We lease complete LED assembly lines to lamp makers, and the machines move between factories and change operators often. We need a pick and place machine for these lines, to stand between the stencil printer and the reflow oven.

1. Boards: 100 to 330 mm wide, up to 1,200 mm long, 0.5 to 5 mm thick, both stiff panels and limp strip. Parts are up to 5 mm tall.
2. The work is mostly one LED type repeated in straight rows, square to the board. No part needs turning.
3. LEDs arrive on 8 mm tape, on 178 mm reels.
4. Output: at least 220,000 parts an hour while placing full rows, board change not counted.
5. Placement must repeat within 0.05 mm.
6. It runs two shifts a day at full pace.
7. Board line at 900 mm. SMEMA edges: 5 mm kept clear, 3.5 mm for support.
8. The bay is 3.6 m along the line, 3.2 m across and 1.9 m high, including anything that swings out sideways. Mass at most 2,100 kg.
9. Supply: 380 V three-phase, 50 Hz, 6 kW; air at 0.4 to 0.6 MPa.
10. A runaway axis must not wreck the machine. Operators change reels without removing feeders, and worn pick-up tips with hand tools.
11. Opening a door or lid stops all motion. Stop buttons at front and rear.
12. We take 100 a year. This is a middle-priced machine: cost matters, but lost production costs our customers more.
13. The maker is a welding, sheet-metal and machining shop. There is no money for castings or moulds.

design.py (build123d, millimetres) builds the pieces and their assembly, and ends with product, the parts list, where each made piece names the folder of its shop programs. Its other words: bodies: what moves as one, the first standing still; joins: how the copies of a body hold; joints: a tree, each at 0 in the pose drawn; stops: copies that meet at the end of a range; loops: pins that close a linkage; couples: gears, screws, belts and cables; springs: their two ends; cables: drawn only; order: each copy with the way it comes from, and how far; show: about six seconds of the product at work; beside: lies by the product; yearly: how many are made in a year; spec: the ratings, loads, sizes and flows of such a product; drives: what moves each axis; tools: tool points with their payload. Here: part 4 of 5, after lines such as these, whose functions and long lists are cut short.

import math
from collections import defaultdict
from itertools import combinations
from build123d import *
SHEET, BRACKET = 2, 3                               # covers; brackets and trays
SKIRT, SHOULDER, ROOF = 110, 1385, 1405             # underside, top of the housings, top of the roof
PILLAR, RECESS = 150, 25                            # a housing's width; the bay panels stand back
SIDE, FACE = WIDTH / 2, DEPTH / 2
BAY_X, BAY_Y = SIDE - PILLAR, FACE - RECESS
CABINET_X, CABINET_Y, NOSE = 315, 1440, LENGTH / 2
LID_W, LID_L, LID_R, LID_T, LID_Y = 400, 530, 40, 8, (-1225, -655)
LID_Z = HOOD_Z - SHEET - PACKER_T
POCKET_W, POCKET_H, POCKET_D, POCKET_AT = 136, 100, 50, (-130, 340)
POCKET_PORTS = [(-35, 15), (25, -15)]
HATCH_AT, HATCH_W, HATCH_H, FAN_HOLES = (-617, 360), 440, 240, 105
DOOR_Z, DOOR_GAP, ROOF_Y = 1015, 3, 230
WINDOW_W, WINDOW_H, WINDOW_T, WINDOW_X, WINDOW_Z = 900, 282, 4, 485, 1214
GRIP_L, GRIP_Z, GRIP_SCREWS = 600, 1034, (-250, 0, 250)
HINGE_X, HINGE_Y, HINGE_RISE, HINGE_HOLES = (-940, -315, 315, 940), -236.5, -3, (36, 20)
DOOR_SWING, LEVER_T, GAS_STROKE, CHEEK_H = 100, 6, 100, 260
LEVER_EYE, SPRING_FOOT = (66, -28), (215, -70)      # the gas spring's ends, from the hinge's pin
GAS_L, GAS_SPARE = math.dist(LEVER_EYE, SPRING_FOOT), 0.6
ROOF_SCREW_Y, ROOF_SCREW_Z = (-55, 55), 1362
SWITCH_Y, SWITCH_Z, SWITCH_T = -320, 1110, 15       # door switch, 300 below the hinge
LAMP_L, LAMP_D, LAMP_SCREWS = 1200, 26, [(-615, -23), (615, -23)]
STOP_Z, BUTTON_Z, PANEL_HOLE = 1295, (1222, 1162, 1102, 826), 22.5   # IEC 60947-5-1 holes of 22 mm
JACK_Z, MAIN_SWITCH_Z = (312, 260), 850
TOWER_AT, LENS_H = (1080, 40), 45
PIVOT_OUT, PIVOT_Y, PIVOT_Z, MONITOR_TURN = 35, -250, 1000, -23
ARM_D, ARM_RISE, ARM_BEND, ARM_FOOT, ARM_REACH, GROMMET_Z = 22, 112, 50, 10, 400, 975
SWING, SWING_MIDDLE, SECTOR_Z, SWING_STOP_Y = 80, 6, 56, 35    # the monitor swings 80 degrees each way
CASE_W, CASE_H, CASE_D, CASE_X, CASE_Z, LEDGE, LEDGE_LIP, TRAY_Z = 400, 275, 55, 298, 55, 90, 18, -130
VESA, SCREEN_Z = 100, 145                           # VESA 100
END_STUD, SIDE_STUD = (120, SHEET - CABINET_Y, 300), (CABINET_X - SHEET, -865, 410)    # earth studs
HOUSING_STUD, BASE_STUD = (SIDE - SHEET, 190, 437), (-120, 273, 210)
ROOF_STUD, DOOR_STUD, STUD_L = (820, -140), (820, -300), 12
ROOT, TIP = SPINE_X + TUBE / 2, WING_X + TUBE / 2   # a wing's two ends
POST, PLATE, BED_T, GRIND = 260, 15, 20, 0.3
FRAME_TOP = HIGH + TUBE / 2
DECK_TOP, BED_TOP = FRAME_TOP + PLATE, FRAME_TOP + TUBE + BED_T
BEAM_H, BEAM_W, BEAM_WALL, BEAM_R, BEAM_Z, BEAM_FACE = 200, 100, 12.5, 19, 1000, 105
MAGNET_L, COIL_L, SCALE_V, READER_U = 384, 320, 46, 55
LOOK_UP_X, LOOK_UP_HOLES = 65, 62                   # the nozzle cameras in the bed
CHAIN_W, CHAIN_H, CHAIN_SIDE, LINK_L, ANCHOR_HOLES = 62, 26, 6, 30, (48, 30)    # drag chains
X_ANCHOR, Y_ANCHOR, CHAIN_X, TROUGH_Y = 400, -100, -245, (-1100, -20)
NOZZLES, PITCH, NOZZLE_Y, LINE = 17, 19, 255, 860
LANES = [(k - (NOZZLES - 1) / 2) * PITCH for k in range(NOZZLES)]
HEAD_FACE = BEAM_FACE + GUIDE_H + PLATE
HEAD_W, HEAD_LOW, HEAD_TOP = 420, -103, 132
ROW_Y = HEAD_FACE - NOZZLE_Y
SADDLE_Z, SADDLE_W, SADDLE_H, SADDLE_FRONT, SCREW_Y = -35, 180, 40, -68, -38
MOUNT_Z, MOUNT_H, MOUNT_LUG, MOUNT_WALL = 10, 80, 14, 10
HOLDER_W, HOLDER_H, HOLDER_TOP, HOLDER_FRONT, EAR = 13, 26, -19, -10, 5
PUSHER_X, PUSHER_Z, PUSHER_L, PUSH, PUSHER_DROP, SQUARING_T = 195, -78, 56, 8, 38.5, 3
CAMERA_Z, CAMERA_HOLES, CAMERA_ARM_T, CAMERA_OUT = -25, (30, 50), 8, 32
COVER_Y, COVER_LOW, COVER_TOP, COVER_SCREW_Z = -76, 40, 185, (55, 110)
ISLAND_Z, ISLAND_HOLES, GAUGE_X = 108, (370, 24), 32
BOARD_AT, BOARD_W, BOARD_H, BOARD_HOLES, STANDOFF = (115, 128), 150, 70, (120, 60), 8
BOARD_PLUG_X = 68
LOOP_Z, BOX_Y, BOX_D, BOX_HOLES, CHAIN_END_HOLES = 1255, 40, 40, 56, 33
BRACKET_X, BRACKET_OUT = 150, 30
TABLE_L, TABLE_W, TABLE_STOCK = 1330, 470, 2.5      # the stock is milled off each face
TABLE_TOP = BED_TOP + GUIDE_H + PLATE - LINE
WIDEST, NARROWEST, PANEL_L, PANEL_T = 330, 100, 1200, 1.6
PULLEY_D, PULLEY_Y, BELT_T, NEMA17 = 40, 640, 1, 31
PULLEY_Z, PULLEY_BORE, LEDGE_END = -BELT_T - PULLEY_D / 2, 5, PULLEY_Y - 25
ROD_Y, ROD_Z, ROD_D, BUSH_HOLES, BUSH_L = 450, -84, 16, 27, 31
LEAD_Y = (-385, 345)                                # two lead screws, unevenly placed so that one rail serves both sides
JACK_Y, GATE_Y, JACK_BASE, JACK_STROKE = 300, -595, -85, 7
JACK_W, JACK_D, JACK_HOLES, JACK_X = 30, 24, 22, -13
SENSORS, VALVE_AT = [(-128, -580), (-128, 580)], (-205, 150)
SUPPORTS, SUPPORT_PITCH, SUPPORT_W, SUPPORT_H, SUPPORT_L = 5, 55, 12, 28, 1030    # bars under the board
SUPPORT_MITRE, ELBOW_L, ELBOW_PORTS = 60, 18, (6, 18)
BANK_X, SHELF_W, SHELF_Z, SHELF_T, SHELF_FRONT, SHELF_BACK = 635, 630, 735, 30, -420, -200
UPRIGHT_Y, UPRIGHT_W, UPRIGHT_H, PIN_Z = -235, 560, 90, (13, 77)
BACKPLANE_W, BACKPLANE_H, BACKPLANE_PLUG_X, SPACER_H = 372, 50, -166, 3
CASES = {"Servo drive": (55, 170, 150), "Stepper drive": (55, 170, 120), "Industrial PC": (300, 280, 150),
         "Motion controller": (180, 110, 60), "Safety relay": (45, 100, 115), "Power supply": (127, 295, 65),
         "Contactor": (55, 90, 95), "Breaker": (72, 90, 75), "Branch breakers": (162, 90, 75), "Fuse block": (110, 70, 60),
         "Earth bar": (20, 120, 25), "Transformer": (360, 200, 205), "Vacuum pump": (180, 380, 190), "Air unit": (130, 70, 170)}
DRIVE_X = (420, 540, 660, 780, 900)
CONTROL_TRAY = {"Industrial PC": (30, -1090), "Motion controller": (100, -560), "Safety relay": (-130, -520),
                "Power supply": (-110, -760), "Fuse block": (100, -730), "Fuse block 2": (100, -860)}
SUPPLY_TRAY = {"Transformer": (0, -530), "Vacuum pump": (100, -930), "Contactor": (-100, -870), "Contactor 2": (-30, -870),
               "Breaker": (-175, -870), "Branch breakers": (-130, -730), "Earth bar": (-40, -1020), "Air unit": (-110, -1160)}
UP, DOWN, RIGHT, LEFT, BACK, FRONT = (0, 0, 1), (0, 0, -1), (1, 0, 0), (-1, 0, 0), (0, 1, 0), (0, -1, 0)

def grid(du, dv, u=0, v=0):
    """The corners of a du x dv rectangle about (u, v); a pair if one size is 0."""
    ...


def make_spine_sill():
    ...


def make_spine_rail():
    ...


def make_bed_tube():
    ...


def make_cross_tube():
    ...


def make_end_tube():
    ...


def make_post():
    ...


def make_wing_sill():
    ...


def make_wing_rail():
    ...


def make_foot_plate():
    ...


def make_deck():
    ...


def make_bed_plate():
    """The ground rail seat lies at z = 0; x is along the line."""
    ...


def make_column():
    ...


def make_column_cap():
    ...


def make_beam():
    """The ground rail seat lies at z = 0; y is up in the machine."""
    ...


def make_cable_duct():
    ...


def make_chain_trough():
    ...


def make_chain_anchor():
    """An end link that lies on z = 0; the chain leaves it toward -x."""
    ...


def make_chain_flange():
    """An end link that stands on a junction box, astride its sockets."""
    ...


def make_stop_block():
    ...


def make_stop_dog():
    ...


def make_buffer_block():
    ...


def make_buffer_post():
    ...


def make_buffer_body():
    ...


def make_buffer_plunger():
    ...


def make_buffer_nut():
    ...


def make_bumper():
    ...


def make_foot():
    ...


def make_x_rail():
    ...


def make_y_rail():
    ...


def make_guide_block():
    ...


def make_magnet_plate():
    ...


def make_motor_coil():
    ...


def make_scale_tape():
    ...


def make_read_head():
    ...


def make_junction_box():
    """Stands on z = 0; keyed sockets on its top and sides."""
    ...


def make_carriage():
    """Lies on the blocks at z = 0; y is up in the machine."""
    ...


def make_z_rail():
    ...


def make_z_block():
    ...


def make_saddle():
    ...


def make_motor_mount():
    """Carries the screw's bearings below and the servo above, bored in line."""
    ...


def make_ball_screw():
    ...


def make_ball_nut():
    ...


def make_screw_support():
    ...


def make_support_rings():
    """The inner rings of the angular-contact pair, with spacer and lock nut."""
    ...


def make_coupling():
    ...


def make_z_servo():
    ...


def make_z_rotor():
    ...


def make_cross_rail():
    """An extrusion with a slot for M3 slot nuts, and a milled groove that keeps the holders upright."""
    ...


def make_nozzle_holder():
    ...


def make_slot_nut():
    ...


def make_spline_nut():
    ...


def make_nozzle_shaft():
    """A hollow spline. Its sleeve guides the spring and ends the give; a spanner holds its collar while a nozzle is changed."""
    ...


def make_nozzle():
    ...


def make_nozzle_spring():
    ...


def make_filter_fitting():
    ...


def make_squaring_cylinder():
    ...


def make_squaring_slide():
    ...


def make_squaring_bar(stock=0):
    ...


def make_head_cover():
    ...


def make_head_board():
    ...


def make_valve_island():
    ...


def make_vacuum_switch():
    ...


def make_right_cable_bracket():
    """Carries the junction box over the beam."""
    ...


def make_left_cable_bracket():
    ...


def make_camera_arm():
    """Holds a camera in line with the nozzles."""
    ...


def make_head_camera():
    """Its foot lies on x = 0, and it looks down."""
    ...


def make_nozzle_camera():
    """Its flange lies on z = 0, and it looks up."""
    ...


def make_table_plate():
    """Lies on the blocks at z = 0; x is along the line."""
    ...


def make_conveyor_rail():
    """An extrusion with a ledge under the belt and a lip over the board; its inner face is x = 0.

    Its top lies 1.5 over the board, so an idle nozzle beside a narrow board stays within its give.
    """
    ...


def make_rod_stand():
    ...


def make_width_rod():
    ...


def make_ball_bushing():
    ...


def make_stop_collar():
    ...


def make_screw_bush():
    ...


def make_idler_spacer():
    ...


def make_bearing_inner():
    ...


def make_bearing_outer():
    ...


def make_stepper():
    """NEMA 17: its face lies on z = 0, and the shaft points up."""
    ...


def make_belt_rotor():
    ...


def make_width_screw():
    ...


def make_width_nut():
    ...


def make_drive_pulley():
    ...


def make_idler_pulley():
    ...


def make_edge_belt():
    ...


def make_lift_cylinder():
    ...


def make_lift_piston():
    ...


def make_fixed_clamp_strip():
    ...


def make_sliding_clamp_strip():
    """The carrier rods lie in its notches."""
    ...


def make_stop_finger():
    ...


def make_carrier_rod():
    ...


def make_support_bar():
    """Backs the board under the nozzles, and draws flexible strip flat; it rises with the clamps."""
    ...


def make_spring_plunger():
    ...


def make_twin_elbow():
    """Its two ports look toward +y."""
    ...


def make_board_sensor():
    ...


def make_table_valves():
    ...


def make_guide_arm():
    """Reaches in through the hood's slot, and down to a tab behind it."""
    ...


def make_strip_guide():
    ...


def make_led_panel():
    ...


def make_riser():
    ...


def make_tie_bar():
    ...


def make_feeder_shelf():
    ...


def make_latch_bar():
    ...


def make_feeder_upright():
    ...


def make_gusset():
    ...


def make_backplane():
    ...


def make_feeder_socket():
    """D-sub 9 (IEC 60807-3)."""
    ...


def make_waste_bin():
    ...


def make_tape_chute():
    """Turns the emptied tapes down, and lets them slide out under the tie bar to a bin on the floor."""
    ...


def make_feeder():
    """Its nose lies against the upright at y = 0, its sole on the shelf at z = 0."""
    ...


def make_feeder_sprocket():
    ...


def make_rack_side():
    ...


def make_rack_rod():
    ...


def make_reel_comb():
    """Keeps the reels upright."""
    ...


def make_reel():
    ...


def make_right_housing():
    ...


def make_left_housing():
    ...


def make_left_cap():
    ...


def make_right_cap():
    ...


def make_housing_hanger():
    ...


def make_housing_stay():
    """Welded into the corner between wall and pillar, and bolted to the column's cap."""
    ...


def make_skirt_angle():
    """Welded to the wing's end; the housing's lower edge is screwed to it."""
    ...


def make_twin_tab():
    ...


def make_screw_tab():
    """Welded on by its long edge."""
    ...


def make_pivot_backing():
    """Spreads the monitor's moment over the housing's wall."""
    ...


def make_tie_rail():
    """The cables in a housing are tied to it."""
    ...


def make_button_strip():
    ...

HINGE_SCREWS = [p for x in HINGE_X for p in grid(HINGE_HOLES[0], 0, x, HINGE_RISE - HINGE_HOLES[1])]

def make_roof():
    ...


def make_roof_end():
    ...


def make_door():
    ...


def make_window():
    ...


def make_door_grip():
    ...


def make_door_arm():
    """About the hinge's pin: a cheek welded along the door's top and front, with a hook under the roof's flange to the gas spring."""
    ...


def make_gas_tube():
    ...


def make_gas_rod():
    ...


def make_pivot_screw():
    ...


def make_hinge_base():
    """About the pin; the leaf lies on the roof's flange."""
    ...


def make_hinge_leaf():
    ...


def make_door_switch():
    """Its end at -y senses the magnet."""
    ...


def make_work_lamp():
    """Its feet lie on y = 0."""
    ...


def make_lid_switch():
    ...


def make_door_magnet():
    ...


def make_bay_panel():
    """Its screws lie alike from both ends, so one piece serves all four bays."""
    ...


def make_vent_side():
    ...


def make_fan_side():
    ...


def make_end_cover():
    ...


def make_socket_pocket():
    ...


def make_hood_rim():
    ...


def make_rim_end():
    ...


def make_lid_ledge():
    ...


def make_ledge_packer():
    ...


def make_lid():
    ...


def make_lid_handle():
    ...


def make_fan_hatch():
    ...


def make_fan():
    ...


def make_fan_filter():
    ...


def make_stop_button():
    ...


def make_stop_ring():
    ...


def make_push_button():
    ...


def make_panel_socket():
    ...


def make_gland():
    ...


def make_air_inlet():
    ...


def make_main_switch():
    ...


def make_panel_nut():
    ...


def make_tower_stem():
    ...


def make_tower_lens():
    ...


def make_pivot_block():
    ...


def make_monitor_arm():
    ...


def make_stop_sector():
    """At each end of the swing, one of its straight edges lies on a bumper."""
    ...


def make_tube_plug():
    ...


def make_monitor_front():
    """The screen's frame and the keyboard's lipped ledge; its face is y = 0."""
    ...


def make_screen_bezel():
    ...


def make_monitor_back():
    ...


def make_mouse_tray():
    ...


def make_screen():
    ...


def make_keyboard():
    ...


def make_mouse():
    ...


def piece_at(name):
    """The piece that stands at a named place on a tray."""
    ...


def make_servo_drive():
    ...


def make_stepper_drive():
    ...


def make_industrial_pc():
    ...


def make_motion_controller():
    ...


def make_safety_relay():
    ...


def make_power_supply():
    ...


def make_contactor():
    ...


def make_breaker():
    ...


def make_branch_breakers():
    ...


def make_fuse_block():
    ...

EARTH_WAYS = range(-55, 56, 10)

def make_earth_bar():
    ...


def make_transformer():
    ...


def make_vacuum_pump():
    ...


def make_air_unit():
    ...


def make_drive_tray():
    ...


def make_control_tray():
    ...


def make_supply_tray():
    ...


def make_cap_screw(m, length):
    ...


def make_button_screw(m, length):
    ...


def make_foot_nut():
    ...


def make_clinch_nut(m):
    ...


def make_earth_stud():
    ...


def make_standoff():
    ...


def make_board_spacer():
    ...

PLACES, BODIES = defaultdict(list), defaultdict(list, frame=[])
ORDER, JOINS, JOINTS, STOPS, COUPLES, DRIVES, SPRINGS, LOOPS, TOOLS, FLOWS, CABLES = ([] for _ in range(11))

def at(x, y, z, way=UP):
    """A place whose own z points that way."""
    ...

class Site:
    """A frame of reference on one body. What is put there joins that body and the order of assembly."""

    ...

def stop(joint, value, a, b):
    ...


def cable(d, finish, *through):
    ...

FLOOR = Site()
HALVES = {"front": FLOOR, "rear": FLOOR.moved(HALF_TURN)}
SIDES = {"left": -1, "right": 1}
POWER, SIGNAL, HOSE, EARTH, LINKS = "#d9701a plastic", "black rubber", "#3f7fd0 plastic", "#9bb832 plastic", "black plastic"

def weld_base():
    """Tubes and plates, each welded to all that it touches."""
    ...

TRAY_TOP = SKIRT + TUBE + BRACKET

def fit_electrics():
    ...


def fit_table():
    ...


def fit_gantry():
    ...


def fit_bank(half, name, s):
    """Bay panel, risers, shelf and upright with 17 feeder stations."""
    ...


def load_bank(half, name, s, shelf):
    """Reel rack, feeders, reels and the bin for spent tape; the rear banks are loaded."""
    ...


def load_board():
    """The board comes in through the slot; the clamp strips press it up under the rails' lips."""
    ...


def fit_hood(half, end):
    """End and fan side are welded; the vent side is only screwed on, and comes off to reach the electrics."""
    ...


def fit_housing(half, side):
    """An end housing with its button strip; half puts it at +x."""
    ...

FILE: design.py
def fit_door(top, end, bumper):
    """Two gas springs give 25 N m against the open door's 18; shut, they give 4 against its 12."""
    pin = (0, HINGE_Y, HINGE_RISE)
    door = top.joint(f"{end} door", "hinge", pin, LEFT, range=[0, DOOR_SWING])
    joint, leaf, wall = JOINTS[-1], door.aside(), BAY_X - LEVER_T
    sheet = leaf.put("Door")
    leaf.row("Door arm", [Pos(x, *pin[1:]) for x in (1 - wall, wall - 1 - LEVER_T)], BACK, 130, weld=sheet)
    leaf.put("Earth stud", at(*DOOR_STUD, -SHEET, DOWN), DOWN, weld=sheet)
    for x in HINGE_X:
        leaf.step([top.copy("Hinge base", Pos(x, *pin[1:])), leaf.copy("Hinge leaf", Pos(x, *pin[1:]), weld=sheet)], DOWN, 30)
    leaf.row("Window", [Pos(x, SHEET - FACE, WINDOW_Z - ROOF) for x in (-WINDOW_X, WINDOW_X)], BACK, glue=sheet)    # foam glazing tape
    leaf.put("Door magnet", at(wall - 9, SHEET - FACE, SWITCH_Z - ROOF, FRONT) * Rot(0, 0, 90), BACK, glue=sheet)
    leaf.put("Door grip", Pos(0, -FACE, GRIP_Z - ROOF), FRONT)
    leaf.screws("Button screw M5x10", BACK, [(x, GRIP_Z - ROOF) for x in GRIP_SCREWS], SHEET - FACE)
    door.take(leaf, door.body, FRONT, 130)
    door.steps[-1]["turn"] = {"at": joint["at"], "axis": joint["axis"], "angle": DOOR_SWING}
    for x, z in HINGE_SCREWS:
        top.reach_in("Button screw M4x6", at(x, SHEET - ROOF_Y, z, BACK), (0, 15, 0), (0, 0, -400))
    hinge, along = top.moved(Pos(*pin)), (0, LEVER_EYE[0] - SPRING_FOOT[0], LEVER_EYE[1] - SPRING_FOOT[1])
    for side, s in SIDES.items():
        inward, foot = (-s, 0, 0), Plane((s * (wall - 11), *SPRING_FOOT), (s, 0, 0), along).location
        tube = hinge.moved(foot).joint(f"{end} {side} gas tube", "hinge", (0, 0, 0), RIGHT)
        rod = tube.joint(f"{end} {side} gas rod", "slide", (0, 0, 125), UP, range=[-GAS_SPARE, GAS_STROKE - GAS_SPARE])
        pair = [tube.copy("Gas tube"), rod.copy("Gas rod")]
        way_out = (-30 * s, 0, 0), (0, 0, -400)
        hinge.steps.append({"put": pair, "path": [hinge.way(move) for move in way_out]})
        hinge.reach_in("Pivot screw", at(s * wall, *SPRING_FOOT, inward), *way_out)
        hinge.on(door.body).reach_in("Pivot screw", at(s * (wall - 1 - LEVER_T), *LEVER_EYE, inward), *way_out)
        LOOPS.append({"between": [rod.body, door.body], "at": rod.point(0, 0, GAS_L), "axis": joint["axis"]})
        for value in JOINTS[-1]["range"]:
            stop(rod.body, value, *pair)
    joint["holds_by"] = pair    # by the gas's push, not by friction
    stop(door.body, 0, sheet, bumper)
    stop(door.body, DOOR_SWING, *pair)


def fit_roof(bumpers):
    """The roof takes its doors and lamps on the bench, and is lowered between the housings."""
    bench = FLOOR.moved(Pos(0, 0, ROOF)).aside()
    roof = bench.put("Roof")
    tops = [bench.moved(half.place) for half in HALVES.values()]
    for top in tops:
        top.put("Roof end", Pos(BAY_X, 0, 0), RIGHT, weld=roof)
        top.put("Earth stud", at(*ROOF_STUD, -SHEET, DOWN), DOWN, weld=roof)
    for top, end, bumper in zip(tops, HALVES, bumpers):
        top.clinch(4, roof, FRONT, LAMP_SCREWS, -ROOF_Y)
        fit_door(top, end, bumper)
        top.put("Work lamp", Pos(0, SHEET - ROOF_Y, LAMP_SCREWS[0][1]), DOWN, 400)
        for x, z in LAMP_SCREWS:
            top.reach_in("Button screw M4x8", at(x, SHEET + 3 - ROOF_Y, z, BACK), (0, 15, 0), (0, 0, -400))
    FLOOR.take(bench, "roof", UP, 420)
    for half in HALVES.values():
        for y in ROOF_SCREW_Y:
            out = math.copysign(250, y)
            half.reach_in("Button screw M4x10", at(BAY_X - LEVER_T, y, ROOF_SCREW_Z, LEFT), (-45, 0, 0), (0, out, -30), (0, 0, -400), (0, out, 0), (0, 0, 800))


def fit_console(bumpers):
    pivot = FLOOR.moved(Pos(SIDE + PIVOT_OUT, PIVOT_Y, PIVOT_Z))
    ends = [SWING_MIDDLE + s * SWING - MONITOR_TURN for s in (-1, 1)]
    swing = pivot.joint("monitor", "hinge", (0, 0, 0), UP, range=ends, lifts_off=True).moved(Rot(0, 0, MONITOR_TURN)).aside()
    case = swing.moved(Pos(CASE_X, -CASE_D - ARM_D / 2, CASE_Z))
    back = case.put("Monitor back")
    case.clinch(4, back, FRONT, grid(300, 0, 0, -8), CASE_D - SHEET)
    front = case.put("Monitor front", way=FRONT, weld=back)
    case.put("Screen bezel", Pos(0, 0, SCREEN_Z), FRONT, weld=front)    # spot welds
    arm = swing.put("Monitor arm", way=BACK, weld=back)
    sector = swing.put("Stop sector", Pos(0, 0, SECTOR_Z) * Rot(0, 0, -SWING_MIDDLE), DOWN, weld=arm)
    for value, bumper in zip(ends, bumpers):
        stop("monitor", value, sector, bumper)
    swing.put("Tube plug", at(ARM_REACH, 0, ARM_RISE, RIGHT), RIGHT, 300, press=arm)
    case.put("Screen", Pos(0, 0, SCREEN_Z), DOWN, 290)
    case.screws("Button screw M4x10", BACK, grid(VESA, VESA, 0, SCREEN_Z), CASE_D)
    tray = case.put("Mouse tray", way=DOWN)
    case.screws("Button screw M4x6", BACK, grid(300, 0, 0, -8), CASE_D + SHEET)
    pivot.take(swing, "console")
    JOINTS[-1]["holds_by"] = [*pivot.screws("Set screw M5x10", RIGHT, [(0, 30)], ARM_D / 2 + 10), arm]
    case = Site(case.place, case.body)
    case.put("Keyboard", Pos(0, -LEDGE / 2, -LEDGE_LIP), rests=front)
    case.put("Mouse", Pos(50, -10, TRAY_Z), FRONT, 140, rests=tray)
    return case


# ================================================================ cables and hoses
# 380 V, 3 phases, 9 A: rear gland > main switch > breaker set to 12 A > 8 kVA transformer > branch breakers; the branches add up to 7.7 kVA.
# 220 V, every pole broken: 4 A each for the vacuum pump (2 A) and the PC (1 A), 6 A for the 24 V supply (4 A),
#   16 A > two contactors in series > nine servo drives.
#   X and Y coils (4.5 A, 9.2 peak): one drive each; its 1 mm2 motor lead and the read head's screened lead run through the drag chain to the junction box.
#   Z servos (1.6 A, 4.8 peak): one drive each with its brake output, hybrid lead for power, brake and encoder.
# 24 V control, 6 of 40 A: supply > first fuse block > motion controller, safety relay, fans, lamps;
#   through each signal lead > head board (RS-422; 18 valves, 0.8 A), gauges, the nozzles' pressure switches; table valves, board sensors.
# 24 V motors, 23 of 40 A: supply > the contactors' fourth poles > second fuse block > stepper drive (4 x 1.7 A), feeder backplanes (4 A each).
#   Up to the fuse blocks, 24 V and 0 V run in single cores of 10 mm2.
# Feeders: a CAN lead from each backplane to a terminated port of the controller; straps in each socket give the lane's address.
# Stop circuit: four stop buttons, two door switches, four lid switches, in two channels > safety relay. The transformer's cut-out lies in the coils' lead.
#   At once the relay has the controller brake all axes (a head in 0.06 s); after 0.3 s it opens safe torque off, both contactors and the dump valve.
#   Without power the drives short their coils. The contactors' mirror contacts bar a restart.
# Earth: the bar has a lead to the base, each end cover, vent side and housing, and the roof; each door has a strap to the roof.
#   Motors and units are earthed through their own cables.
# Vacuum: pump > junction box > valve island > hose > filter fitting > hollow shaft > nozzle; and > table valves > from support bar to support bar.
# Air: inlet > air unit > junction box > valves > the cylinders for squaring, clamps and board stop.
RUN_Z, DROP_X, BEND, EAVES_Z, HOSE_BOW, LEAD_GAP = 437, SIDE - 25, 40, 1302, 53, 0.7


def backward(points):
    return [[body, point, [-v for v in way]] for body, point, way in points[::-1]]


def port(name, dx=0, dy=0):
    """A socket on top of a unit."""
    x, y, _ = FLOOR.point(*CONTROL_TRAY[name], 0) if name in CONTROL_TRAY else HALVES["rear"].point(*SUPPLY_TRAY[name], 0)
    return x + dx, y + dy, TRAY_TOP + CASES[piece_at(name)][2]


def drive_port(s, k, y):
    return s * DRIVE_X[k], y, TRAY_TOP + CASES["Stepper drive" if (s, k) == (1, 0) else "Servo drive"][2]


def into(socket, way):
    """Along the top of the base that way, and down into a socket."""
    x, y, z = socket
    return [FLOOR.via(x - 24 * way[0], y - 24 * way[1], RUN_Z, way), *([FLOOR.via(x, y, RUN_Z - 24, DOWN)] * (z < RUN_Z - 25)), FLOOR.via(x, y, z, DOWN)]


def to_unit(socket):
    """From the crossing of the base, along the spine to a unit."""
    way = BACK if socket[1] > 0 else FRONT
    return [FLOOR.via(socket[0], 210 * way[1], RUN_Z, way), *into(socket, way)]


def onward(points, socket):
    """From the last of these points straight on to a socket."""
    x, y, _ = points[-1][1]
    return points + into(socket, tuple(Vector(socket[0] - x, socket[1] - y).normalized()))


def link(d, finish, a, b):
    """From one socket to another."""
    way = tuple(Vector(b[0] - a[0], b[1] - a[1]).normalized())
    cable(d, finish, *backward(into(a, tuple(-v for v in way))), *into(b, way))


def down_the_housing(s, y, z, to=ROOT):
    """Inside an end housing from height z, and in through the wing."""
    inward = (-s, 0, 0)
    return [FLOOR.via(s * DROP_X, y, z, DOWN), FLOOR.via(s * DROP_X, y, RUN_Z + BEND, DOWN), FLOOR.via(s * (DROP_X - BEND), y, RUN_Z, inward), FLOOR.via(s * to, y, RUN_Z, inward)]


def through_the_deck(s, x, y):
    return [FLOOR.via(s * x, y, FRAME_TOP - 20, DOWN), FLOOR.via(s * x, y, RUN_Z + BEND, DOWN), FLOOR.via(s * (x - BEND), y, RUN_Z, (-s, 0, 0))]


def side_by_side(leads, middle, gap=0):
    """Where these leads lie across a drag chain, from its one wall on."""
    wall = middle - CHAIN_W / 2 + CHAIN_SIDE
    return [wall + sum(before + gap for before, *_ in leads[:k]) + d / 2 for k, (d, *_) in enumerate(leads)]


def wire_head(half, head, lanes, s, eye):
    outward, inward, lying = (s, 0, 0), (-s, 0, 0), BEAM_Z + BEAM_H / 2 + SHEET + CHAIN_H / 2
    wing, end = (round(v) for v in half.way((s, -1, 0))[:2])
    box_x, box_z, spread = BRACKET_X + BRACKET_OUT - BRACKET, LOOP_Z - BEAM_Z, 20 * wing + 8 * end
    leads = [(4, SIGNAL, 2 + s), (8, HOSE, port("Vacuum pump", spread, -90)), (6, HOSE, port("Air unit", spread)), (7, SIGNAL, port("Motion controller", spread)),
             (7, SIGNAL, 2 + s), (7, SIGNAL, 3 + s)] + [(6, SIGNAL, port("Industrial PC", spread - 60, 40))] * bool(eye)
    chain = lambda y: [head.via(s * (box_x - BOX_D + 4 - LINK_L), HEAD_FACE - y, box_z, inward), half.via(s * X_ANCHOR, -y, lying, outward)]
    for side in (-1, 1):
        cable(CHAIN_SIDE, LINKS, *chain(BOX_Y + side * (CHAIN_W - CHAIN_SIDE) / 2))
    for (d, finish, unit), y in zip(leads, side_by_side(leads, BOX_Y, LEAD_GAP)):
        loop = [head.via(s * (box_x - BOX_D), HEAD_FACE - y, box_z, inward), *chain(y), half.via(s * (DROP_X - BEND), -y, lying, outward)]
        if isinstance(unit, int):
            cable(d, finish, *loop, *down_the_housing(wing, end * y, lying - BEND, BAY_X), *into(drive_port(wing, unit, end * y), (-wing, 0, 0)))
        else:
            cable(d, finish, *loop, *down_the_housing(wing, end * y, lying - BEND), *to_unit(unit))
    socket = lambda out, up: head.via(s * (box_x - out), HEAD_FACE - BOX_Y - 35, box_z + up, FRONT)
    cable(6, POWER, socket(10, -4), head.via(s * 202, 24, 170, DOWN), head.via(s * 202, 24, 32, DOWN), head.via(s * (COIL_L / 2 + 10), 24, 0, inward))
    cable(4, SIGNAL, socket(34, -4), head.via(s * 96, 24, 170, DOWN), head.via(15, 24, 80, DOWN), head.via(READER_U - 18, 24, SCALE_V, RIGHT))
    cable(6, POWER, socket(34, 4), head.via(s * 50, SCREW_Y, 265, inward), head.via(0, SCREW_Y, MOUNT_Z + MOUNT_H + 125, DOWN))
    cable(5, SIGNAL, socket(22, 4), head.via(s * 130, 20, 235, FRONT), head.via(BOARD_AT[0] + BOARD_PLUG_X, -25, 165, DOWN), head.via(BOARD_AT[0] + BOARD_PLUG_X, COVER_Y + STANDOFF + 1.6, BOARD_AT[1], FRONT))
    cable(5, SIGNAL, head.via(BOARD_AT[0], COVER_Y + STANDOFF + 1.6, BOARD_AT[1] + 26, BACK), head.via(BOARD_AT[0], -42, 175, UP), head.via(BOARD_AT[0], -70, 203, FRONT), head.via(BOARD_AT[0], -98, 175, DOWN), head.via(BOARD_AT[0], -98, ISLAND_Z + 20, DOWN))
    island = COVER_Y - 21
    coupling = lambda out, up: head.via(s * (box_x - out), HEAD_FACE - BOX_Y - 32, box_z + up, FRONT)
    for d, out in ((8, 12), (6, 28)):
        x = s * (box_x - out)
        cable(d, HOSE, coupling(out, 13), head.via(x, -45, 250, FRONT), head.via(x, island, 198, DOWN), head.via(x, island, ISLAND_Z + 20, DOWN))
    cable(3, SIGNAL, coupling(20, -13), head.via(s * 75, -50, 222, FRONT), head.via(s * GAUGE_X, island, ISLAND_Z + 54, DOWN))
    cable(3, SIGNAL, coupling(28, -13), head.via(s * 60, -50, 228, FRONT), head.via(0, island, 205, inward), head.via(-s * GAUGE_X, island, ISLAND_Z + 54, DOWN))
    cable(4, SIGNAL, coupling(12, -13), head.via(s * 88, -50, 216, FRONT), head.via(s * 88, island, 175, DOWN), head.via(s * 88, island, ISLAND_Z + 20, DOWN))
    if eye:
        beside = eye * (HEAD_W / 2 + 8)
        cable(4, SIGNAL, socket(10, 4), head.via(eye * 195, 45, 235, (eye, 0, 0)), head.via(beside, 20, 200, DOWN), head.via(beside, -20, 100, DOWN),
              head.via(eye * (HEAD_W / 2 + CAMERA_ARM_T + CAMERA_OUT), ROW_Y, CAMERA_Z + 22, DOWN))
    for x, lane in zip(LANES, lanes):    # 165 of hose in a bow, for a span of 144 at the bottom of the stroke
        cable(4, HOSE, head.via(x, COVER_Y - 28, ISLAND_Z - 30, DOWN), lane.via(0, -HOSE_BOW, HOLDER_TOP + 74, DOWN), lane.via(0, 0, HOLDER_TOP + 16, DOWN))
    for side in (-1, 1):
        cable(4, HOSE, head.via(side * 169, COVER_Y - 28, ISLAND_Z - 30, DOWN), head.via(side * 180, COVER_Y - 20, 30, DOWN), head.via(side * PUSHER_X, -45, PUSHER_Z + 20, DOWN))


def wire_table(table, sliding, ports):
    edge, box_z, flat = -TABLE_W / 2, TABLE_TOP - PLATE / 2, TABLE_TOP + 3.5
    leads = [(4, SIGNAL, None), (7, SIGNAL, into(drive_port(1, 0, 8), RIGHT)), (7, SIGNAL, to_unit(port("Motion controller", -45))),
             (6, HOSE, to_unit(port("Air unit", -45))), (6, HOSE, to_unit(port("Vacuum pump", -45, -90))), (7, SIGNAL, None)]
    hanging, lying = TABLE_TOP - PLATE - CHAIN_H / 2, FRAME_TOP + SHEET + CHAIN_H / 2
    chain = lambda x: [table.via(x, Y_ANCHOR, hanging, FRONT), FLOOR.via(x, Y_ANCHOR, lying, BACK)]
    for side in (-1, 1):
        cable(CHAIN_SIDE, LINKS, *chain(CHAIN_X + side * (CHAIN_W - CHAIN_SIDE) / 2))
    for k, (d, finish, end) in enumerate(leads):
        x, y = side_by_side(leads, CHAIN_X)[k], 15 + 11 * k
        loop = [table.via(x, -20, hanging, FRONT), *chain(x), FLOOR.via(x, TROUGH_Y[1], lying, BACK), FLOOR.via(-ROOT, y, lying, LEFT)]
        cable(d, finish, *loop, *(through_the_deck(-1, 355, y) + end if end else [FLOOR.via(-355, y, FRAME_TOP - 20, DOWN), FLOOR.via(*drive_port(-1, 0, y), DOWN)]))
    rail = WIDEST / 2
    cable(4, SIGNAL, table.via(edge - 10, -4, box_z + 35, UP), table.via(-228, -40, -48, FRONT), table.via(-215, -400, -45, FRONT), table.via(-205, 21 - PULLEY_Y, PULLEY_Z, FRONT))
    for y, way in zip(LEAD_Y, (FRONT, BACK)):
        cable(4, SIGNAL, table.via(edge - 22, 4 * way[1], box_z + 35, UP), table.via(-240, 40 * way[1], -45, way), table.via(-205, y - 25 * way[1], -38, way), table.via(-200, y, ROD_Z + 21, DOWN))
    cable(4, SIGNAL, table.via(edge - 8, 20, box_z + 18, BACK), table.via(-190, 90, flat, RIGHT), table.via(195, 90, flat, RIGHT), table.via(228, 140, -90, BACK), table.via(228, 300, -40, BACK), sliding.via(205, PULLEY_Y - 21, PULLEY_Z, BACK))
    cable(6, HOSE, table.via(edge - 26, 20, box_z + 24, BACK), table.via(-217, VALVE_AT[1] - 28, TABLE_TOP + 14, BACK))
    cable(6, HOSE, table.via(edge - 30, 20, box_z + 15, BACK), table.via(edge - 24, 100, TABLE_TOP + 12, BACK), table.via(VALVE_AT[0] - 18, 136, TABLE_TOP + 12, RIGHT))
    cable(4, SIGNAL, table.via(edge - 18, 20, box_z + 26, BACK), table.via(-210, VALVE_AT[1] - 27, TABLE_TOP + 36, BACK))
    under = lambda y: [table.via(-rail - 13, y, flat, RIGHT), table.via(-rail + 12, y, flat, RIGHT)]
    outlet = lambda x, way: table.via(x, VALVE_AT[1] + 28 * way[1], TABLE_TOP + 12, way)
    mouth = lambda k, level, way: ports[k].via(0, ELBOW_L, ELBOW_PORTS[level % 2], way)
    cable(6, HOSE, outlet(-205, FRONT), table.via(-205, 57, flat, FRONT), *under(30), mouth(0, 1, FRONT))
    for k in range(SUPPORTS - 1):    # the last bar's spare port is plugged
        cable(6, HOSE, mouth(k, k, BACK), mouth(k + 1, k, FRONT))
    cable(4, HOSE, outlet(-196, BACK), *under(205), table.via(-130, 240, -85, BACK), table.via(11 - rail, JACK_Y - JACK_W / 2, JACK_BASE + 8, BACK))
    cable(4, HOSE, outlet(-215, BACK), table.via(-215, 330, flat, BACK), *under(365), table.via(-118, 420, -62, BACK), table.via(-118, 500, -62, BACK), table.via(11 - rail, -GATE_Y - JACK_W / 2, JACK_BASE + 30, BACK))
    cable(4, HOSE, outlet(-196, FRONT), *under(100), sliding.via(rail - 11, JACK_Y - JACK_W / 2, JACK_BASE + 8, BACK))
    for site, x in ((table, 17 - rail), (sliding, rail - 17)):
        cable(4, HOSE, site.via(x, JACK_Y - JACK_W / 2, JACK_BASE + 14, FRONT), site.via(x, JACK_W / 2 - JACK_Y, JACK_BASE + 14, FRONT))
    cable(3, SIGNAL, table.via(edge - 5, 20, box_z + 12, BACK), *under(50), table.via(-112, 10, flat, FRONT), table.via(-112, -470, flat, FRONT), table.via(SENSORS[0][0], SENSORS[0][1] + 10, TABLE_TOP + 16, FRONT))
    cable(3, SIGNAL, table.via(edge - 12, 20, box_z + 12, BACK), *under(70), table.via(-112, 130, flat, BACK), table.via(-112, 470, flat, BACK), table.via(SENSORS[1][0], SENSORS[1][1] - 10, TABLE_TOP + 16, BACK))
    below = TABLE_TOP - PLATE - 9
    cable(6, POWER, table.via(edge - 12, 20, below, BACK), table.via(edge - 12, 150, below, BACK), table.via(-200, 196, below, RIGHT), table.via(-26, 196, below, RIGHT), table.via(0, 170, below, FRONT))
    cable(4, SIGNAL, table.via(edge - 5, 20, below, BACK), table.via(-190, 100, below, RIGHT), table.via(-SCALE_V - 25, 100, below, RIGHT), table.via(-SCALE_V, READER_U + 18, below, FRONT))


def wire_earth(inlet):
    ways = (port("Earth bar", 0, y) for y in EARTH_WAYS)
    earth = lambda *points: cable(4, EARTH, *onward(list(points), next(ways)))
    tip = lambda site, stud, way: site.via(*(p + STUD_L * v for p, v in zip(stud, way)), way)
    link(4, EARTH, tip(FLOOR, BASE_STUD, UP)[1], next(ways))
    for (end, half), s in zip(HALVES.items(), (1, -1)):
        spine, roof = FLOOR.via(60 * s, 300, RUN_Z, BACK), tip(half, (*ROOF_STUD, ROOF - SHEET), DOWN)
        earth(tip(half, HOUSING_STUD, LEFT), half.via(180, *HOUSING_STUD[1:], LEFT), spine)
        earth(roof, half.via(910, ROOF_STUD[1], EAVES_Z, RIGHT), half.via(1040, ROOF_STUD[1], EAVES_Z, RIGHT), *down_the_housing(s, s * ROOF_STUD[1], 1200, 180), spine)
        earth(tip(half, SIDE_STUD, LEFT), FLOOR.via(190 * s, s * SIDE_STUD[1] + 60, RUN_Z, BACK))
        earth(tip(half, END_STUD, BACK), half.via(END_STUD[0], -1250, RUN_Z, BACK))
        cable(4, EARTH, tip(half.on(f"{end} door"), (*DOOR_STUD, ROOF - SHEET), DOWN), half.via(ROOF_STUD[0], -ROOF_Y - 20, ROOF - 65, BACK), *backward([roof]))
    earth(*inlet)


def wire_base(case):
    rear, middle = HALVES["rear"], SIDE - PILLAR / 2
    wall = SHEET - CABINET_Y + POCKET_D
    (gx, gz), (ax, az) = [(POCKET_AT[0] + x, POCKET_AT[1] + z) for x, z in POCKET_PORTS]

    # Mains, earth, air and the line's handshake
    switch = lambda dz, y: [FLOOR.via(-middle, FACE - 60, MAIN_SWITCH_Z + dz, FRONT), *down_the_housing(-1, y, 740)]
    cable(12, SIGNAL, *switch(5, 122), FLOOR.via(60, 122, RUN_Z, RIGHT), FLOOR.via(-gx, 230, RUN_Z, BACK), FLOOR.via(-gx, 1200, RUN_Z, BACK), rear.via(gx, wall + 30, gz, FRONT), rear.via(gx, wall - 21, gz, FRONT))
    cable(8, SIGNAL, *switch(-5, 134), *to_unit(port("Breaker", -15, 20)))
    link(8, SIGNAL, port("Breaker", 0, -20), port("Transformer", 90))
    link(8, SIGNAL, port("Transformer", 50), port("Branch breakers", 30, -25))
    link(8, SIGNAL, port("Branch breakers", -30, 25), port("Contactor", 0, 20))
    link(8, SIGNAL, port("Contactor", 0, -20), port("Contactor 2", 0, 20))
    link(6, SIGNAL, port("Branch breakers", 5, 25), port("Vacuum pump", 20, 80))
    link(6, SIGNAL, port("Branch breakers", 22, 25), port("Industrial PC", -40, 100))
    link(6, SIGNAL, port("Branch breakers", 40, 25), port("Power supply", 40, -120))
    wire_earth([rear.via(gx, wall + 16, gz - 7.5, BACK), rear.via(gx + 40, -1250, RUN_Z, BACK)])
    cable(12, HOSE, rear.via(ax, wall - 20, az, BACK), rear.via(ax, wall + 40, az, BACK), rear.via(SUPPLY_TRAY["Air unit"][0], SUPPLY_TRAY["Air unit"][1] - 29, TRAY_TOP + 145, BACK))
    for x, z in ((gx, gz), (ax, az)):
        cable(6, SIGNAL, FLOOR.via(x, wall + 25, z, BACK), *into(port("Industrial PC", x + 60, -90), BACK))

    # Drives: power from the contactors, safe torque off and the motion bus, handed on from drive to drive
    for s in (-1, 1):
        first = int(s > 0)
        cable(8, SIGNAL, *backward(to_unit(port("Contactor 2", 10 * s, -20))), FLOOR.via(s * ROOT, 68, RUN_Z, (s, 0, 0)), *into(drive_port(s, first, 68), (s, 0, 0)))
        cable(5, SIGNAL, *backward(to_unit(port("Motion controller", 60 * s, 30))), FLOOR.via(s * ROOT, -68, RUN_Z, (s, 0, 0)), *into(drive_port(s, 0, -68), (s, 0, 0)))
        cable(4, SIGNAL, *backward(to_unit(port("Safety relay", 8 * s, 38))), FLOOR.via(s * ROOT, -6, RUN_Z, (s, 0, 0)), *into(drive_port(s, first, -6), (s, 0, 0)))
        for k in range(len(DRIVE_X) - 1):
            link(5, SIGNAL, drive_port(s, k, -58), drive_port(s, k + 1, -68))
            if k >= first:
                link(8, SIGNAL, drive_port(s, k, 58), drive_port(s, k + 1, 68))
                link(4, SIGNAL, drive_port(s, k, 2), drive_port(s, k + 1, -6))

    # 24 V and the stop circuit
    fuses = (port("Fuse block", x, 18) for x in range(-40, 41, 10))
    motor_fuses = (port("Fuse block 2", x, 18) for x in range(-40, 41, 10))
    link(8, SIGNAL, port("Power supply", 40, -30), port("Fuse block", 0, -18))
    link(8, SIGNAL, port("Power supply", 40, 10), port("Contactor", 14, 32))
    link(8, SIGNAL, port("Contactor", 14, -32), port("Contactor 2", 14, 32))
    link(8, SIGNAL, port("Contactor 2", 14, -32), port("Fuse block 2", 0, -18))
    for y, fuse_block in ((-50, "Fuse block"), (-70, "Fuse block 2")):    # 0 V
        link(8, SIGNAL, port("Power supply", 40, y), port(fuse_block, 20, -18))
    link(5, SIGNAL, next(fuses), port("Safety relay", 0, -35))
    link(5, SIGNAL, next(fuses), port("Motion controller", -60, -35))
    link(5, SIGNAL, port("Industrial PC", 80, 110), port("Motion controller", 10, -35))
    for x, contactor in ((0, "Contactor"), (10, "Contactor 2")):
        link(5, SIGNAL, port("Safety relay", x, -20), port(contactor, -14, 0))
    link(4, SIGNAL, port("Safety relay", 0, 0), port("Motion controller", -60, -10))
    link(4, SIGNAL, port("Safety relay", 0, 20), port("Transformer", -90))
    link(5, SIGNAL, port("Safety relay", -10, -20), port("Air unit", 45, 15))
    cable(6, SIGNAL, *backward(to_unit(next(motor_fuses))), FLOOR.via(ROOT, -20, RUN_Z, RIGHT), *into(drive_port(1, 0, -20), RIGHT))
    for s in (-1, 1):
        x, back = s * middle, -FACE + 28
        for high, low in zip(BUTTON_Z, BUTTON_Z[1:]):
            cable(4, SIGNAL, FLOOR.via(x, back, high - 9, DOWN), FLOOR.via(x, back, low + 9, DOWN))
        cable(6, SIGNAL, FLOOR.via(x, -FACE + 38, BUTTON_Z[-1], BACK), *down_the_housing(s, -140, 700), *to_unit(port("Motion controller", 72 * s, 10)))
        for end, behind in ((-1, 41.5), (1, 43.5)):
            cable(5, SIGNAL, FLOOR.via(x, end * (FACE - behind), STOP_Z, (0, -end, 0)), *down_the_housing(s, end * 110, 1170), *to_unit(port("Safety relay", 8 * s, 20 + 10 * end)))
    cable(5, SIGNAL, FLOOR.via(*TOWER_AT, SHOULDER - 20, DOWN), *down_the_housing(1, 85, 1200), *to_unit(port("Motion controller", 45)))
    cable(4, SIGNAL, FLOOR.via(middle, -FACE + 20, JACK_Z[0] - 9, DOWN), FLOOR.via(middle, -FACE + 20, JACK_Z[1] + 9, DOWN))
    cable(5, SIGNAL, FLOOR.via(middle + 9, -FACE + 18, JACK_Z[0], RIGHT), FLOOR.via(DROP_X, -295, JACK_Z[0], BACK), FLOOR.via(DROP_X, -205, RUN_Z, BACK),
          FLOOR.via(DROP_X - BEND, -165, RUN_Z, LEFT), FLOOR.via(ROOT, -165, RUN_Z, LEFT), *to_unit(port("Industrial PC", 115, 60)))
    cable(12, SIGNAL, case.via(-95, 38, SCREEN_Z - 80, DOWN), case.via(-95, 38, -20, DOWN), case.via(-160, 38, -80, LEFT), FLOOR.via(SIDE + 25, PIVOT_Y, GROMMET_Z, LEFT), FLOOR.via(SIDE - 20, PIVOT_Y, GROMMET_Z, LEFT),
          FLOOR.via(SIDE - 62, PIVOT_Y, GROMMET_Z - 42, DOWN), *down_the_housing(1, -125, 720), *to_unit(port("Industrial PC", 130, 60)))
    for half, end in zip(HALVES.values(), (-1, 1)):
        cable(4, SIGNAL, half.via(BAY_X - 14, SWITCH_Y + 18, SWITCH_Z, BACK), half.via(BAY_X + 4, SWITCH_Y + 36, SWITCH_Z, RIGHT), half.via(1075, SWITCH_Y + 36, SWITCH_Z, RIGHT),
              half.via(1115, -230, SWITCH_Z, BACK), half.via(DROP_X, -130, SWITCH_Z, BACK), *down_the_housing(-end, end * 98, SWITCH_Z - 32), *to_unit(port("Safety relay", 8 * end, -5)))
        lamp = SHEET + LAMP_D - ROOF_Y
        cable(4, SIGNAL, half.via(LAMP_L / 2, lamp, ROOF + LAMP_SCREWS[0][1], RIGHT), half.via(910, lamp, EAVES_Z, RIGHT), half.via(1040, lamp, EAVES_Z, RIGHT),
              *down_the_housing(-end, end * 74, 1200), *to_unit(next(fuses)))
        fan = half.via(38 - CABINET_X, HATCH_AT[0], HATCH_AT[1], RIGHT)
        cable(4, SIGNAL, *onward([fan, half.via(-180, HATCH_AT[0], RUN_Z, RIGHT)], next(fuses)))
        lid = lambda y: FLOOR.via(LID_W / 2, -end * y, LID_Z - 7, (0, -end, 0))
        drop = [(215, 902, DOWN), (238, 882, RIGHT), (256, 860, DOWN), (256, 680, DOWN), (201.5, 590, DOWN), (201.5, RUN_Z + BEND, DOWN), (160, RUN_Z, LEFT)]
        cable(4, SIGNAL, lid(LID_Y[0] + 18), lid(LID_Y[1] - 18))
        cable(4, SIGNAL, *onward([lid(LID_Y[1] + 18)] + [FLOOR.via(x, end * 600, z, way) for x, z, way in drop], port("Safety relay", 8 * end, -12)))
        for s in (-1, 1):
            wing = -s * end
            plug = s * BANK_X + BACKPLANE_PLUG_X
            for d, rise, y, socket in ((6, 6, 90, next(motor_fuses)), (5, -2, 102, port("Motion controller", 30 * wing + 8 * end, -22))):    # 24 V and CAN
                z = SHELF_Z + UPRIGHT_H / 2 + rise
                behind = [half.via(plug, UPRIGHT_Y + PLATE + SPACER_H + 1.6, z, BACK), half.via(plug - 30 * s, -185, z, (-s, 0, 0)), half.via(s * 410, -185, z, (-s, 0, 0))]
                cable(d, SIGNAL, *behind, half.via(s * 370, -145, z, BACK), half.via(s * 370, -y, z - 50, DOWN), *through_the_deck(wing, 370, end * y), *to_unit(socket))
        look_up = [FLOOR.via(LOOK_UP_X, end * (NOZZLE_Y - 14.5), BED_TOP - 95, (0, -end, 0)), FLOOR.via(LOOK_UP_X, end * 150, FRAME_TOP - 40, DOWN)]
        cable(4, SIGNAL, *look_up, FLOOR.via(LOOK_UP_X, end * 150 - BEND, RUN_Z, FRONT), *into(port("Industrial PC", 30 + 10 * end, 60), FRONT))


weld_base()
fit_electrics()
fit_table()
SHELVES = {(end, side): fit_bank(half, f"{end} {side}", s) for end, half in HALVES.items() for side, s in SIDES.items()}
fit_gantry()
for end, half in HALVES.items():
    fit_hood(half, end)
RIGHT_BUMPERS, LEFT_BUMPERS = [fit_housing(half, side) for half, side in zip(HALVES.values(), ("right", "left"))]
fit_roof([RIGHT_BUMPERS[0], LEFT_BUMPERS[0]])
wire_base(fit_console(RIGHT_BUMPERS[2:]))
for side, s in SIDES.items():
    load_bank(HALVES["rear"], f"rear {side}", s, SHELVES["rear", side])
load_board()


def copies(piece, shape):
    return [place * shape for place in PLACES[piece]]


if __name__ == "__main__":
    assembly = Compound(children=[
        *copies("Spine sill", make_spine_sill()),  # Spine sill
        *copies("Cross tube", make_cross_tube()),  # Cross tube
        *copies("Wing sill", make_wing_sill()),  # Wing sill
        *copies("End tube", make_end_tube()),  # End tube
        *copies("Earth stud", make_earth_stud()),  # Earth stud
        *copies("Post", make_post()),  # Post
        *copies("Spine rail", make_spine_rail()),  # Spine rail
        *copies("Wing rail", make_wing_rail()),  # Wing rail
        *copies("Bed tube", make_bed_tube()),  # Bed tube
        *copies("Bed plate", make_bed_plate()),  # Bed plate
        *copies("Deck", make_deck()),  # Deck
        *copies("Column", make_column()),  # Column
        *copies("Column cap", make_column_cap()),  # Column cap
        *copies("Skirt angle", make_skirt_angle()),  # Skirt angle
        *copies("Foot plate", make_foot_plate()),  # Foot plate
        *copies("Foot", make_foot()),  # Foot
        *copies("Foot nut", make_foot_nut()),  # Foot nut
        *copies("Drive tray", make_drive_tray()),  # Drive tray
        *copies("Clinch nut M5", make_clinch_nut(5)),  # Clinch nut M5
        *copies("Stepper drive", make_stepper_drive()),  # Stepper drive
        *copies("Servo drive", make_servo_drive()),  # Servo drive
        *copies("Control tray", make_control_tray()),  # Control tray
        *copies("Industrial PC", make_industrial_pc()),  # Industrial PC
        *copies("Motion controller", make_motion_controller()),  # Motion controller
        *copies("Safety relay", make_safety_relay()),  # Safety relay
        *copies("Power supply", make_power_supply()),  # Power supply
        *copies("Fuse block", make_fuse_block()),  # Fuse block
        *copies("Supply tray", make_supply_tray()),  # Supply tray
        *copies("Transformer", make_transformer()),  # Transformer
        *copies("Vacuum pump", make_vacuum_pump()),  # Vacuum pump
        *copies("Contactor", make_contactor()),  # Contactor
        *copies("Breaker", make_breaker()),  # Breaker
        *copies("Branch breakers", make_branch_breakers()),  # Branch breakers
        *copies("Earth bar", make_earth_bar()),  # Earth bar
        *copies("Air unit", make_air_unit()),  # Air unit
        *copies("Y rail", make_y_rail()),  # Y rail
        *copies("Magnet plate", make_magnet_plate()),  # Magnet plate
        *copies("Scale tape", make_scale_tape()),  # Scale tape
        *copies("Buffer block", make_buffer_block()),  # Buffer block
        *copies("Buffer post", make_buffer_post()),  # Buffer post
        *copies("Buffer body", make_buffer_body()),  # Buffer body
        *copies("Buffer plunger", make_buffer_plunger()),  # Buffer plunger
        *copies("Buffer nut", make_buffer_nut()),  # Buffer nut
        *copies("Nozzle camera", make_nozzle_camera()),  # Nozzle camera
        *copies("Chain trough", make_chain_trough()),  # Chain trough
        *copies("Chain anchor", make_chain_anchor()),  # Chain anchor
        *copies("Chain flange", make_chain_flange()),  # Chain flange
        *copies("Stop block", make_stop_block()),  # Stop block
        *copies("Guide block", make_guide_block()),  # Guide block
        *copies("Table plate", make_table_plate()),  # Table plate
        *copies("Motor coil", make_motor_coil()),  # Motor coil
        *copies("Read head", make_read_head()),  # Read head
        *copies("Stop dog", make_stop_dog()),  # Stop dog
        *copies("Bumper", make_bumper()),  # Bumper
        *copies("Junction box", make_junction_box()),  # Junction box
        *copies("Board sensor", make_board_sensor()),  # Board sensor
        *copies("Table valves", make_table_valves()),  # Table valves
        *copies("Conveyor rail", make_conveyor_rail()),  # Conveyor rail
        *copies("Belt motor", make_stepper()),  # Belt motor
        *copies("Belt rotor", make_belt_rotor()),  # Belt rotor
        *copies("Drive pulley", make_drive_pulley()),  # Drive pulley
        *copies("Idler pulley", make_idler_pulley()),  # Idler pulley
        *copies("Bearing outer", make_bearing_outer()),  # Bearing outer
        *copies("Bearing inner", make_bearing_inner()),  # Bearing inner
        *copies("Idler spacer", make_idler_spacer()),  # Idler spacer
        *copies("Edge belt", make_edge_belt()),  # Edge belt
        *copies("Fixed clamp strip", make_fixed_clamp_strip()),  # Fixed clamp strip
        *copies("Sliding clamp strip", make_sliding_clamp_strip()),  # Sliding clamp strip
        *copies("Lift cylinder", make_lift_cylinder()),  # Lift cylinder
        *copies("Lift piston", make_lift_piston()),  # Lift piston
        *copies("Carrier rod", make_carrier_rod()),  # Carrier rod
        *copies("Stop finger", make_stop_finger()),  # Stop finger
        *copies("Width motor", make_stepper()),  # Width motor
        *copies("Width screw", make_width_screw()),  # Width screw
        *copies("Rod stand", make_rod_stand()),  # Rod stand

        *copies("Width rod", make_width_rod()),  # Width rod
        *copies("Stop collar", make_stop_collar()),  # Stop collar
        *copies("Ball bushing", make_ball_bushing()),  # Ball bushing
        *copies("Width nut", make_width_nut()),  # Width nut
        *copies("Screw bush", make_screw_bush()),  # Screw bush
        *copies("Strip guide", make_strip_guide()),  # Strip guide
        *copies("Guide arm", make_guide_arm()),  # Guide arm
        *copies("Support bar", make_support_bar()),  # Support bar
        *copies("Spring plunger", make_spring_plunger()),  # Spring plunger
        *copies("Twin elbow", make_twin_elbow()),  # Twin elbow
        *copies("Bay panel", make_bay_panel()),  # Bay panel
        *copies("Riser", make_riser()),  # Riser
        *copies("Tie bar", make_tie_bar()),  # Tie bar
        *copies("Waste bin", make_waste_bin()),  # Waste bin
        *copies("Tape chute", make_tape_chute()),  # Tape chute
        *copies("Feeder shelf", make_feeder_shelf()),  # Feeder shelf
        *copies("Feeder upright", make_feeder_upright()),  # Feeder upright
        *copies("Gusset", make_gusset()),  # Gusset
        *copies("Latch bar", make_latch_bar()),  # Latch bar
        *copies("Board spacer", make_board_spacer()),  # Board spacer
        *copies("Backplane", make_backplane()),  # Backplane
        *copies("Feeder socket", make_feeder_socket()),  # Feeder socket
        *copies("Camera arm", make_camera_arm()),  # Camera arm
        *copies("Head camera", make_head_camera()),  # Head camera
        *copies("Beam", make_beam()),  # Beam
        *copies("X rail", make_x_rail()),  # X rail
        *copies("Cable duct", make_cable_duct()),  # Cable duct
        *copies("Carriage", make_carriage()),  # Carriage
        *copies("Squaring cylinder", make_squaring_cylinder()),  # Squaring cylinder
        *copies("Squaring slide", make_squaring_slide()),  # Squaring slide
        *copies("Squaring bar", make_squaring_bar()),  # Squaring bar
        *copies("Z rail", make_z_rail()),  # Z rail
        *copies("Z block", make_z_block()),  # Z block
        *copies("Saddle", make_saddle()),  # Saddle
        *copies("Ball nut", make_ball_nut()),  # Ball nut
        *copies("Ball screw", make_ball_screw()),  # Ball screw
        *copies("Motor mount", make_motor_mount()),  # Motor mount
        *copies("Screw support", make_screw_support()),  # Screw support
        *copies("Support rings", make_support_rings()),  # Support rings
        *copies("Coupling", make_coupling()),  # Coupling
        *copies("Z servo", make_z_servo()),  # Z servo
        *copies("Z rotor", make_z_rotor()),  # Z rotor
        *copies("Cross rail", make_cross_rail()),  # Cross rail
        *copies("Slot nut", make_slot_nut()),  # Slot nut
        *copies("Nozzle holder", make_nozzle_holder()),  # Nozzle holder
        *copies("Spline nut", make_spline_nut()),  # Spline nut
        *copies("Nozzle shaft", make_nozzle_shaft()),  # Nozzle shaft
        *copies("Filter fitting", make_filter_fitting()),  # Filter fitting
        *copies("Nozzle spring", make_nozzle_spring()),  # Nozzle spring
        *copies("Nozzle", make_nozzle()),  # Nozzle
        *copies("Head cover", make_head_cover()),  # Head cover
        *copies("Clinch nut M4", make_clinch_nut(4)),  # Clinch nut M4
        *copies("Standoff", make_standoff()),  # Standoff
        *copies("Head board", make_head_board()),  # Head board
        *copies("Valve island", make_valve_island()),  # Valve island
        *copies("Vacuum switch", make_vacuum_switch()),  # Vacuum switch
        *copies("Left cable bracket", make_left_cable_bracket()),  # Left cable bracket
        *copies("Right cable bracket", make_right_cable_bracket()),  # Right cable bracket
        *copies("End cover", make_end_cover()),  # End cover
        *copies("Screw tab", make_screw_tab()),  # Screw tab
        *copies("Twin tab", make_twin_tab()),  # Twin tab
        *copies("Fan side", make_fan_side()),  # Fan side
        *copies("Socket pocket", make_socket_pocket()),  # Socket pocket
        *copies("Panel socket", make_panel_socket()),  # Panel socket
        *copies("Panel nut", make_panel_nut()),  # Panel nut
        *copies("Hood rim", make_hood_rim()),  # Hood rim
        *copies("Ledge packer", make_ledge_packer()),  # Ledge packer
        *copies("Lid ledge", make_lid_ledge()),  # Lid ledge
        *copies("Rim end", make_rim_end()),  # Rim end
        *copies("Lid switch", make_lid_switch()),  # Lid switch
        *copies("Vent side", make_vent_side()),  # Vent side
        *copies("Fan hatch", make_fan_hatch()),  # Fan hatch
        *copies("Fan", make_fan()),  # Fan
        *copies("Fan filter", make_fan_filter()),  # Fan filter
        *copies("Lid", make_lid()),  # Lid
        *copies("Door magnet", make_door_magnet()),  # Door magnet
        *copies("Lid handle", make_lid_handle()),  # Lid handle
        *copies("Gland", make_gland()),  # Gland
        *copies("Air inlet", make_air_inlet()),  # Air inlet
        *copies("Right cap", make_right_cap()),  # Right cap
        *copies("Right housing", make_right_housing()),  # Right housing
        *copies("Housing hanger", make_housing_hanger()),  # Housing hanger
        *copies("Housing stay", make_housing_stay()),  # Housing stay
        *copies("Tie rail", make_tie_rail()),  # Tie rail
        *copies("Pivot backing", make_pivot_backing()),  # Pivot backing
        *copies("Button strip", make_button_strip()),  # Button strip
        *copies("Push button", make_push_button()),  # Push button
        *copies("Stop ring", make_stop_ring()),  # Stop ring
        *copies("Stop button", make_stop_button()),  # Stop button
        *copies("Pivot block", make_pivot_block()),  # Pivot block
        *copies("Green lens", make_tower_lens()),  # Green lens
        *copies("Amber lens", make_tower_lens()),  # Amber lens
        *copies("Red lens", make_tower_lens()),  # Red lens
        *copies("Tower stem", make_tower_stem()),  # Tower stem
        *copies("Left cap", make_left_cap()),  # Left cap
        *copies("Left housing", make_left_housing()),  # Left housing
        *copies("Main switch", make_main_switch()),  # Main switch
        *copies("Roof", make_roof()),  # Roof
        *copies("Roof end", make_roof_end()),  # Roof end
        *copies("Work lamp", make_work_lamp()),  # Work lamp
        *copies("Door switch", make_door_switch()),  # Door switch
        *copies("Door", make_door()),  # Door
        *copies("Door arm", make_door_arm()),  # Door arm
        *copies("Hinge base", make_hinge_base()),  # Hinge base
        *copies("Hinge leaf", make_hinge_leaf()),  # Hinge leaf
        *copies("Window", make_window()),  # Window
        *copies("Door grip", make_door_grip()),  # Door grip
        *copies("Gas tube", make_gas_tube()),  # Gas tube
        *copies("Gas rod", make_gas_rod()),  # Gas rod
        *copies("Pivot screw", make_pivot_screw()),  # Pivot screw
        *copies("Monitor back", make_monitor_back()),  # Monitor back
        *copies("Monitor front", make_monitor_front()),  # Monitor front
        *copies("Screen bezel", make_screen_bezel()),  # Screen bezel
        *copies("Monitor arm", make_monitor_arm()),  # Monitor arm
        *copies("Stop sector", make_stop_sector()),  # Stop sector
        *copies("Tube plug", make_tube_plug()),  # Tube plug
        *copies("Screen", make_screen()),  # Screen
        *copies("Mouse tray", make_mouse_tray()),  # Mouse tray
        *copies("Keyboard", make_keyboard()),  # Keyboard
        *copies("Mouse", make_mouse()),  # Mouse
        *copies("Reel comb", make_reel_comb()),  # Reel comb
        *copies("Rack side", make_rack_side()),  # Rack side
        *copies("Rack rod", make_rack_rod()),  # Rack rod
        *copies("Reel", make_reel()),  # Reel
        *copies("Feeder", make_feeder()),  # Feeder
        *copies("Feeder sprocket", make_feeder_sprocket()),  # Feeder sprocket
        *copies("LED panel", make_led_panel()),  # LED panel
        *copies("Button screw M3x6", make_button_screw(3, 6)),  # Button screw M3x6
        *copies("Button screw M3x10", make_button_screw(3, 10)),  # Button screw M3x10
        *copies("Button screw M4x6", make_button_screw(4, 6)),  # Button screw M4x6
        *copies("Button screw M4x8", make_button_screw(4, 8)),  # Button screw M4x8
        *copies("Button screw M4x10", make_button_screw(4, 10)),  # Button screw M4x10
        *copies("Button screw M4x12", make_button_screw(4, 12)),  # Button screw M4x12
        *copies("Button screw M5x10", make_button_screw(5, 10)),  # Button screw M5x10
        *copies("Button screw M5x16", make_button_screw(5, 16)),  # Button screw M5x16
        *copies("Button screw M5x20", make_button_screw(5, 20)),  # Button screw M5x20
        *copies("Button screw M6x12", make_button_screw(6, 12)),  # Button screw M6x12
        *copies("Cap screw M3x10", make_cap_screw(3, 10)),  # Cap screw M3x10
        *copies("Cap screw M3x12", make_cap_screw(3, 12)),  # Cap screw M3x12
        *copies("Cap screw M3x16", make_cap_screw(3, 16)),  # Cap screw M3x16
        *copies("Cap screw M3x20", make_cap_screw(3, 20)),  # Cap screw M3x20
        *copies("Cap screw M3x30", make_cap_screw(3, 30)),  # Cap screw M3x30
        *copies("Cap screw M4x12", make_cap_screw(4, 12)),  # Cap screw M4x12
        *copies("Cap screw M4x16", make_cap_screw(4, 16)),  # Cap screw M4x16
        *copies("Cap screw M4x25", make_cap_screw(4, 25)),  # Cap screw M4x25
        *copies("Cap screw M4x30", make_cap_screw(4, 30)),  # Cap screw M4x30
        *copies("Cap screw M5x10", make_cap_screw(5, 10)),  # Cap screw M5x10
        *copies("Cap screw M5x12", make_cap_screw(5, 12)),  # Cap screw M5x12
        *copies("Cap screw M5x16", make_cap_screw(5, 16)),  # Cap screw M5x16
        *copies("Cap screw M5x20", make_cap_screw(5, 20)),  # Cap screw M5x20
        *copies("Cap screw M6x16", make_cap_screw(6, 16)),  # Cap screw M6x16
        *copies("Cap screw M6x20", make_cap_screw(6, 20)),  # Cap screw M6x20
        *copies("Cap screw M6x22", make_cap_screw(6, 22)),  # Cap screw M6x22
        *copies("Cap screw M6x25", make_cap_screw(6, 25)),  # Cap screw M6x25
        *copies("Cap screw M6x40", make_cap_screw(6, 40)),  # Cap screw M6x40
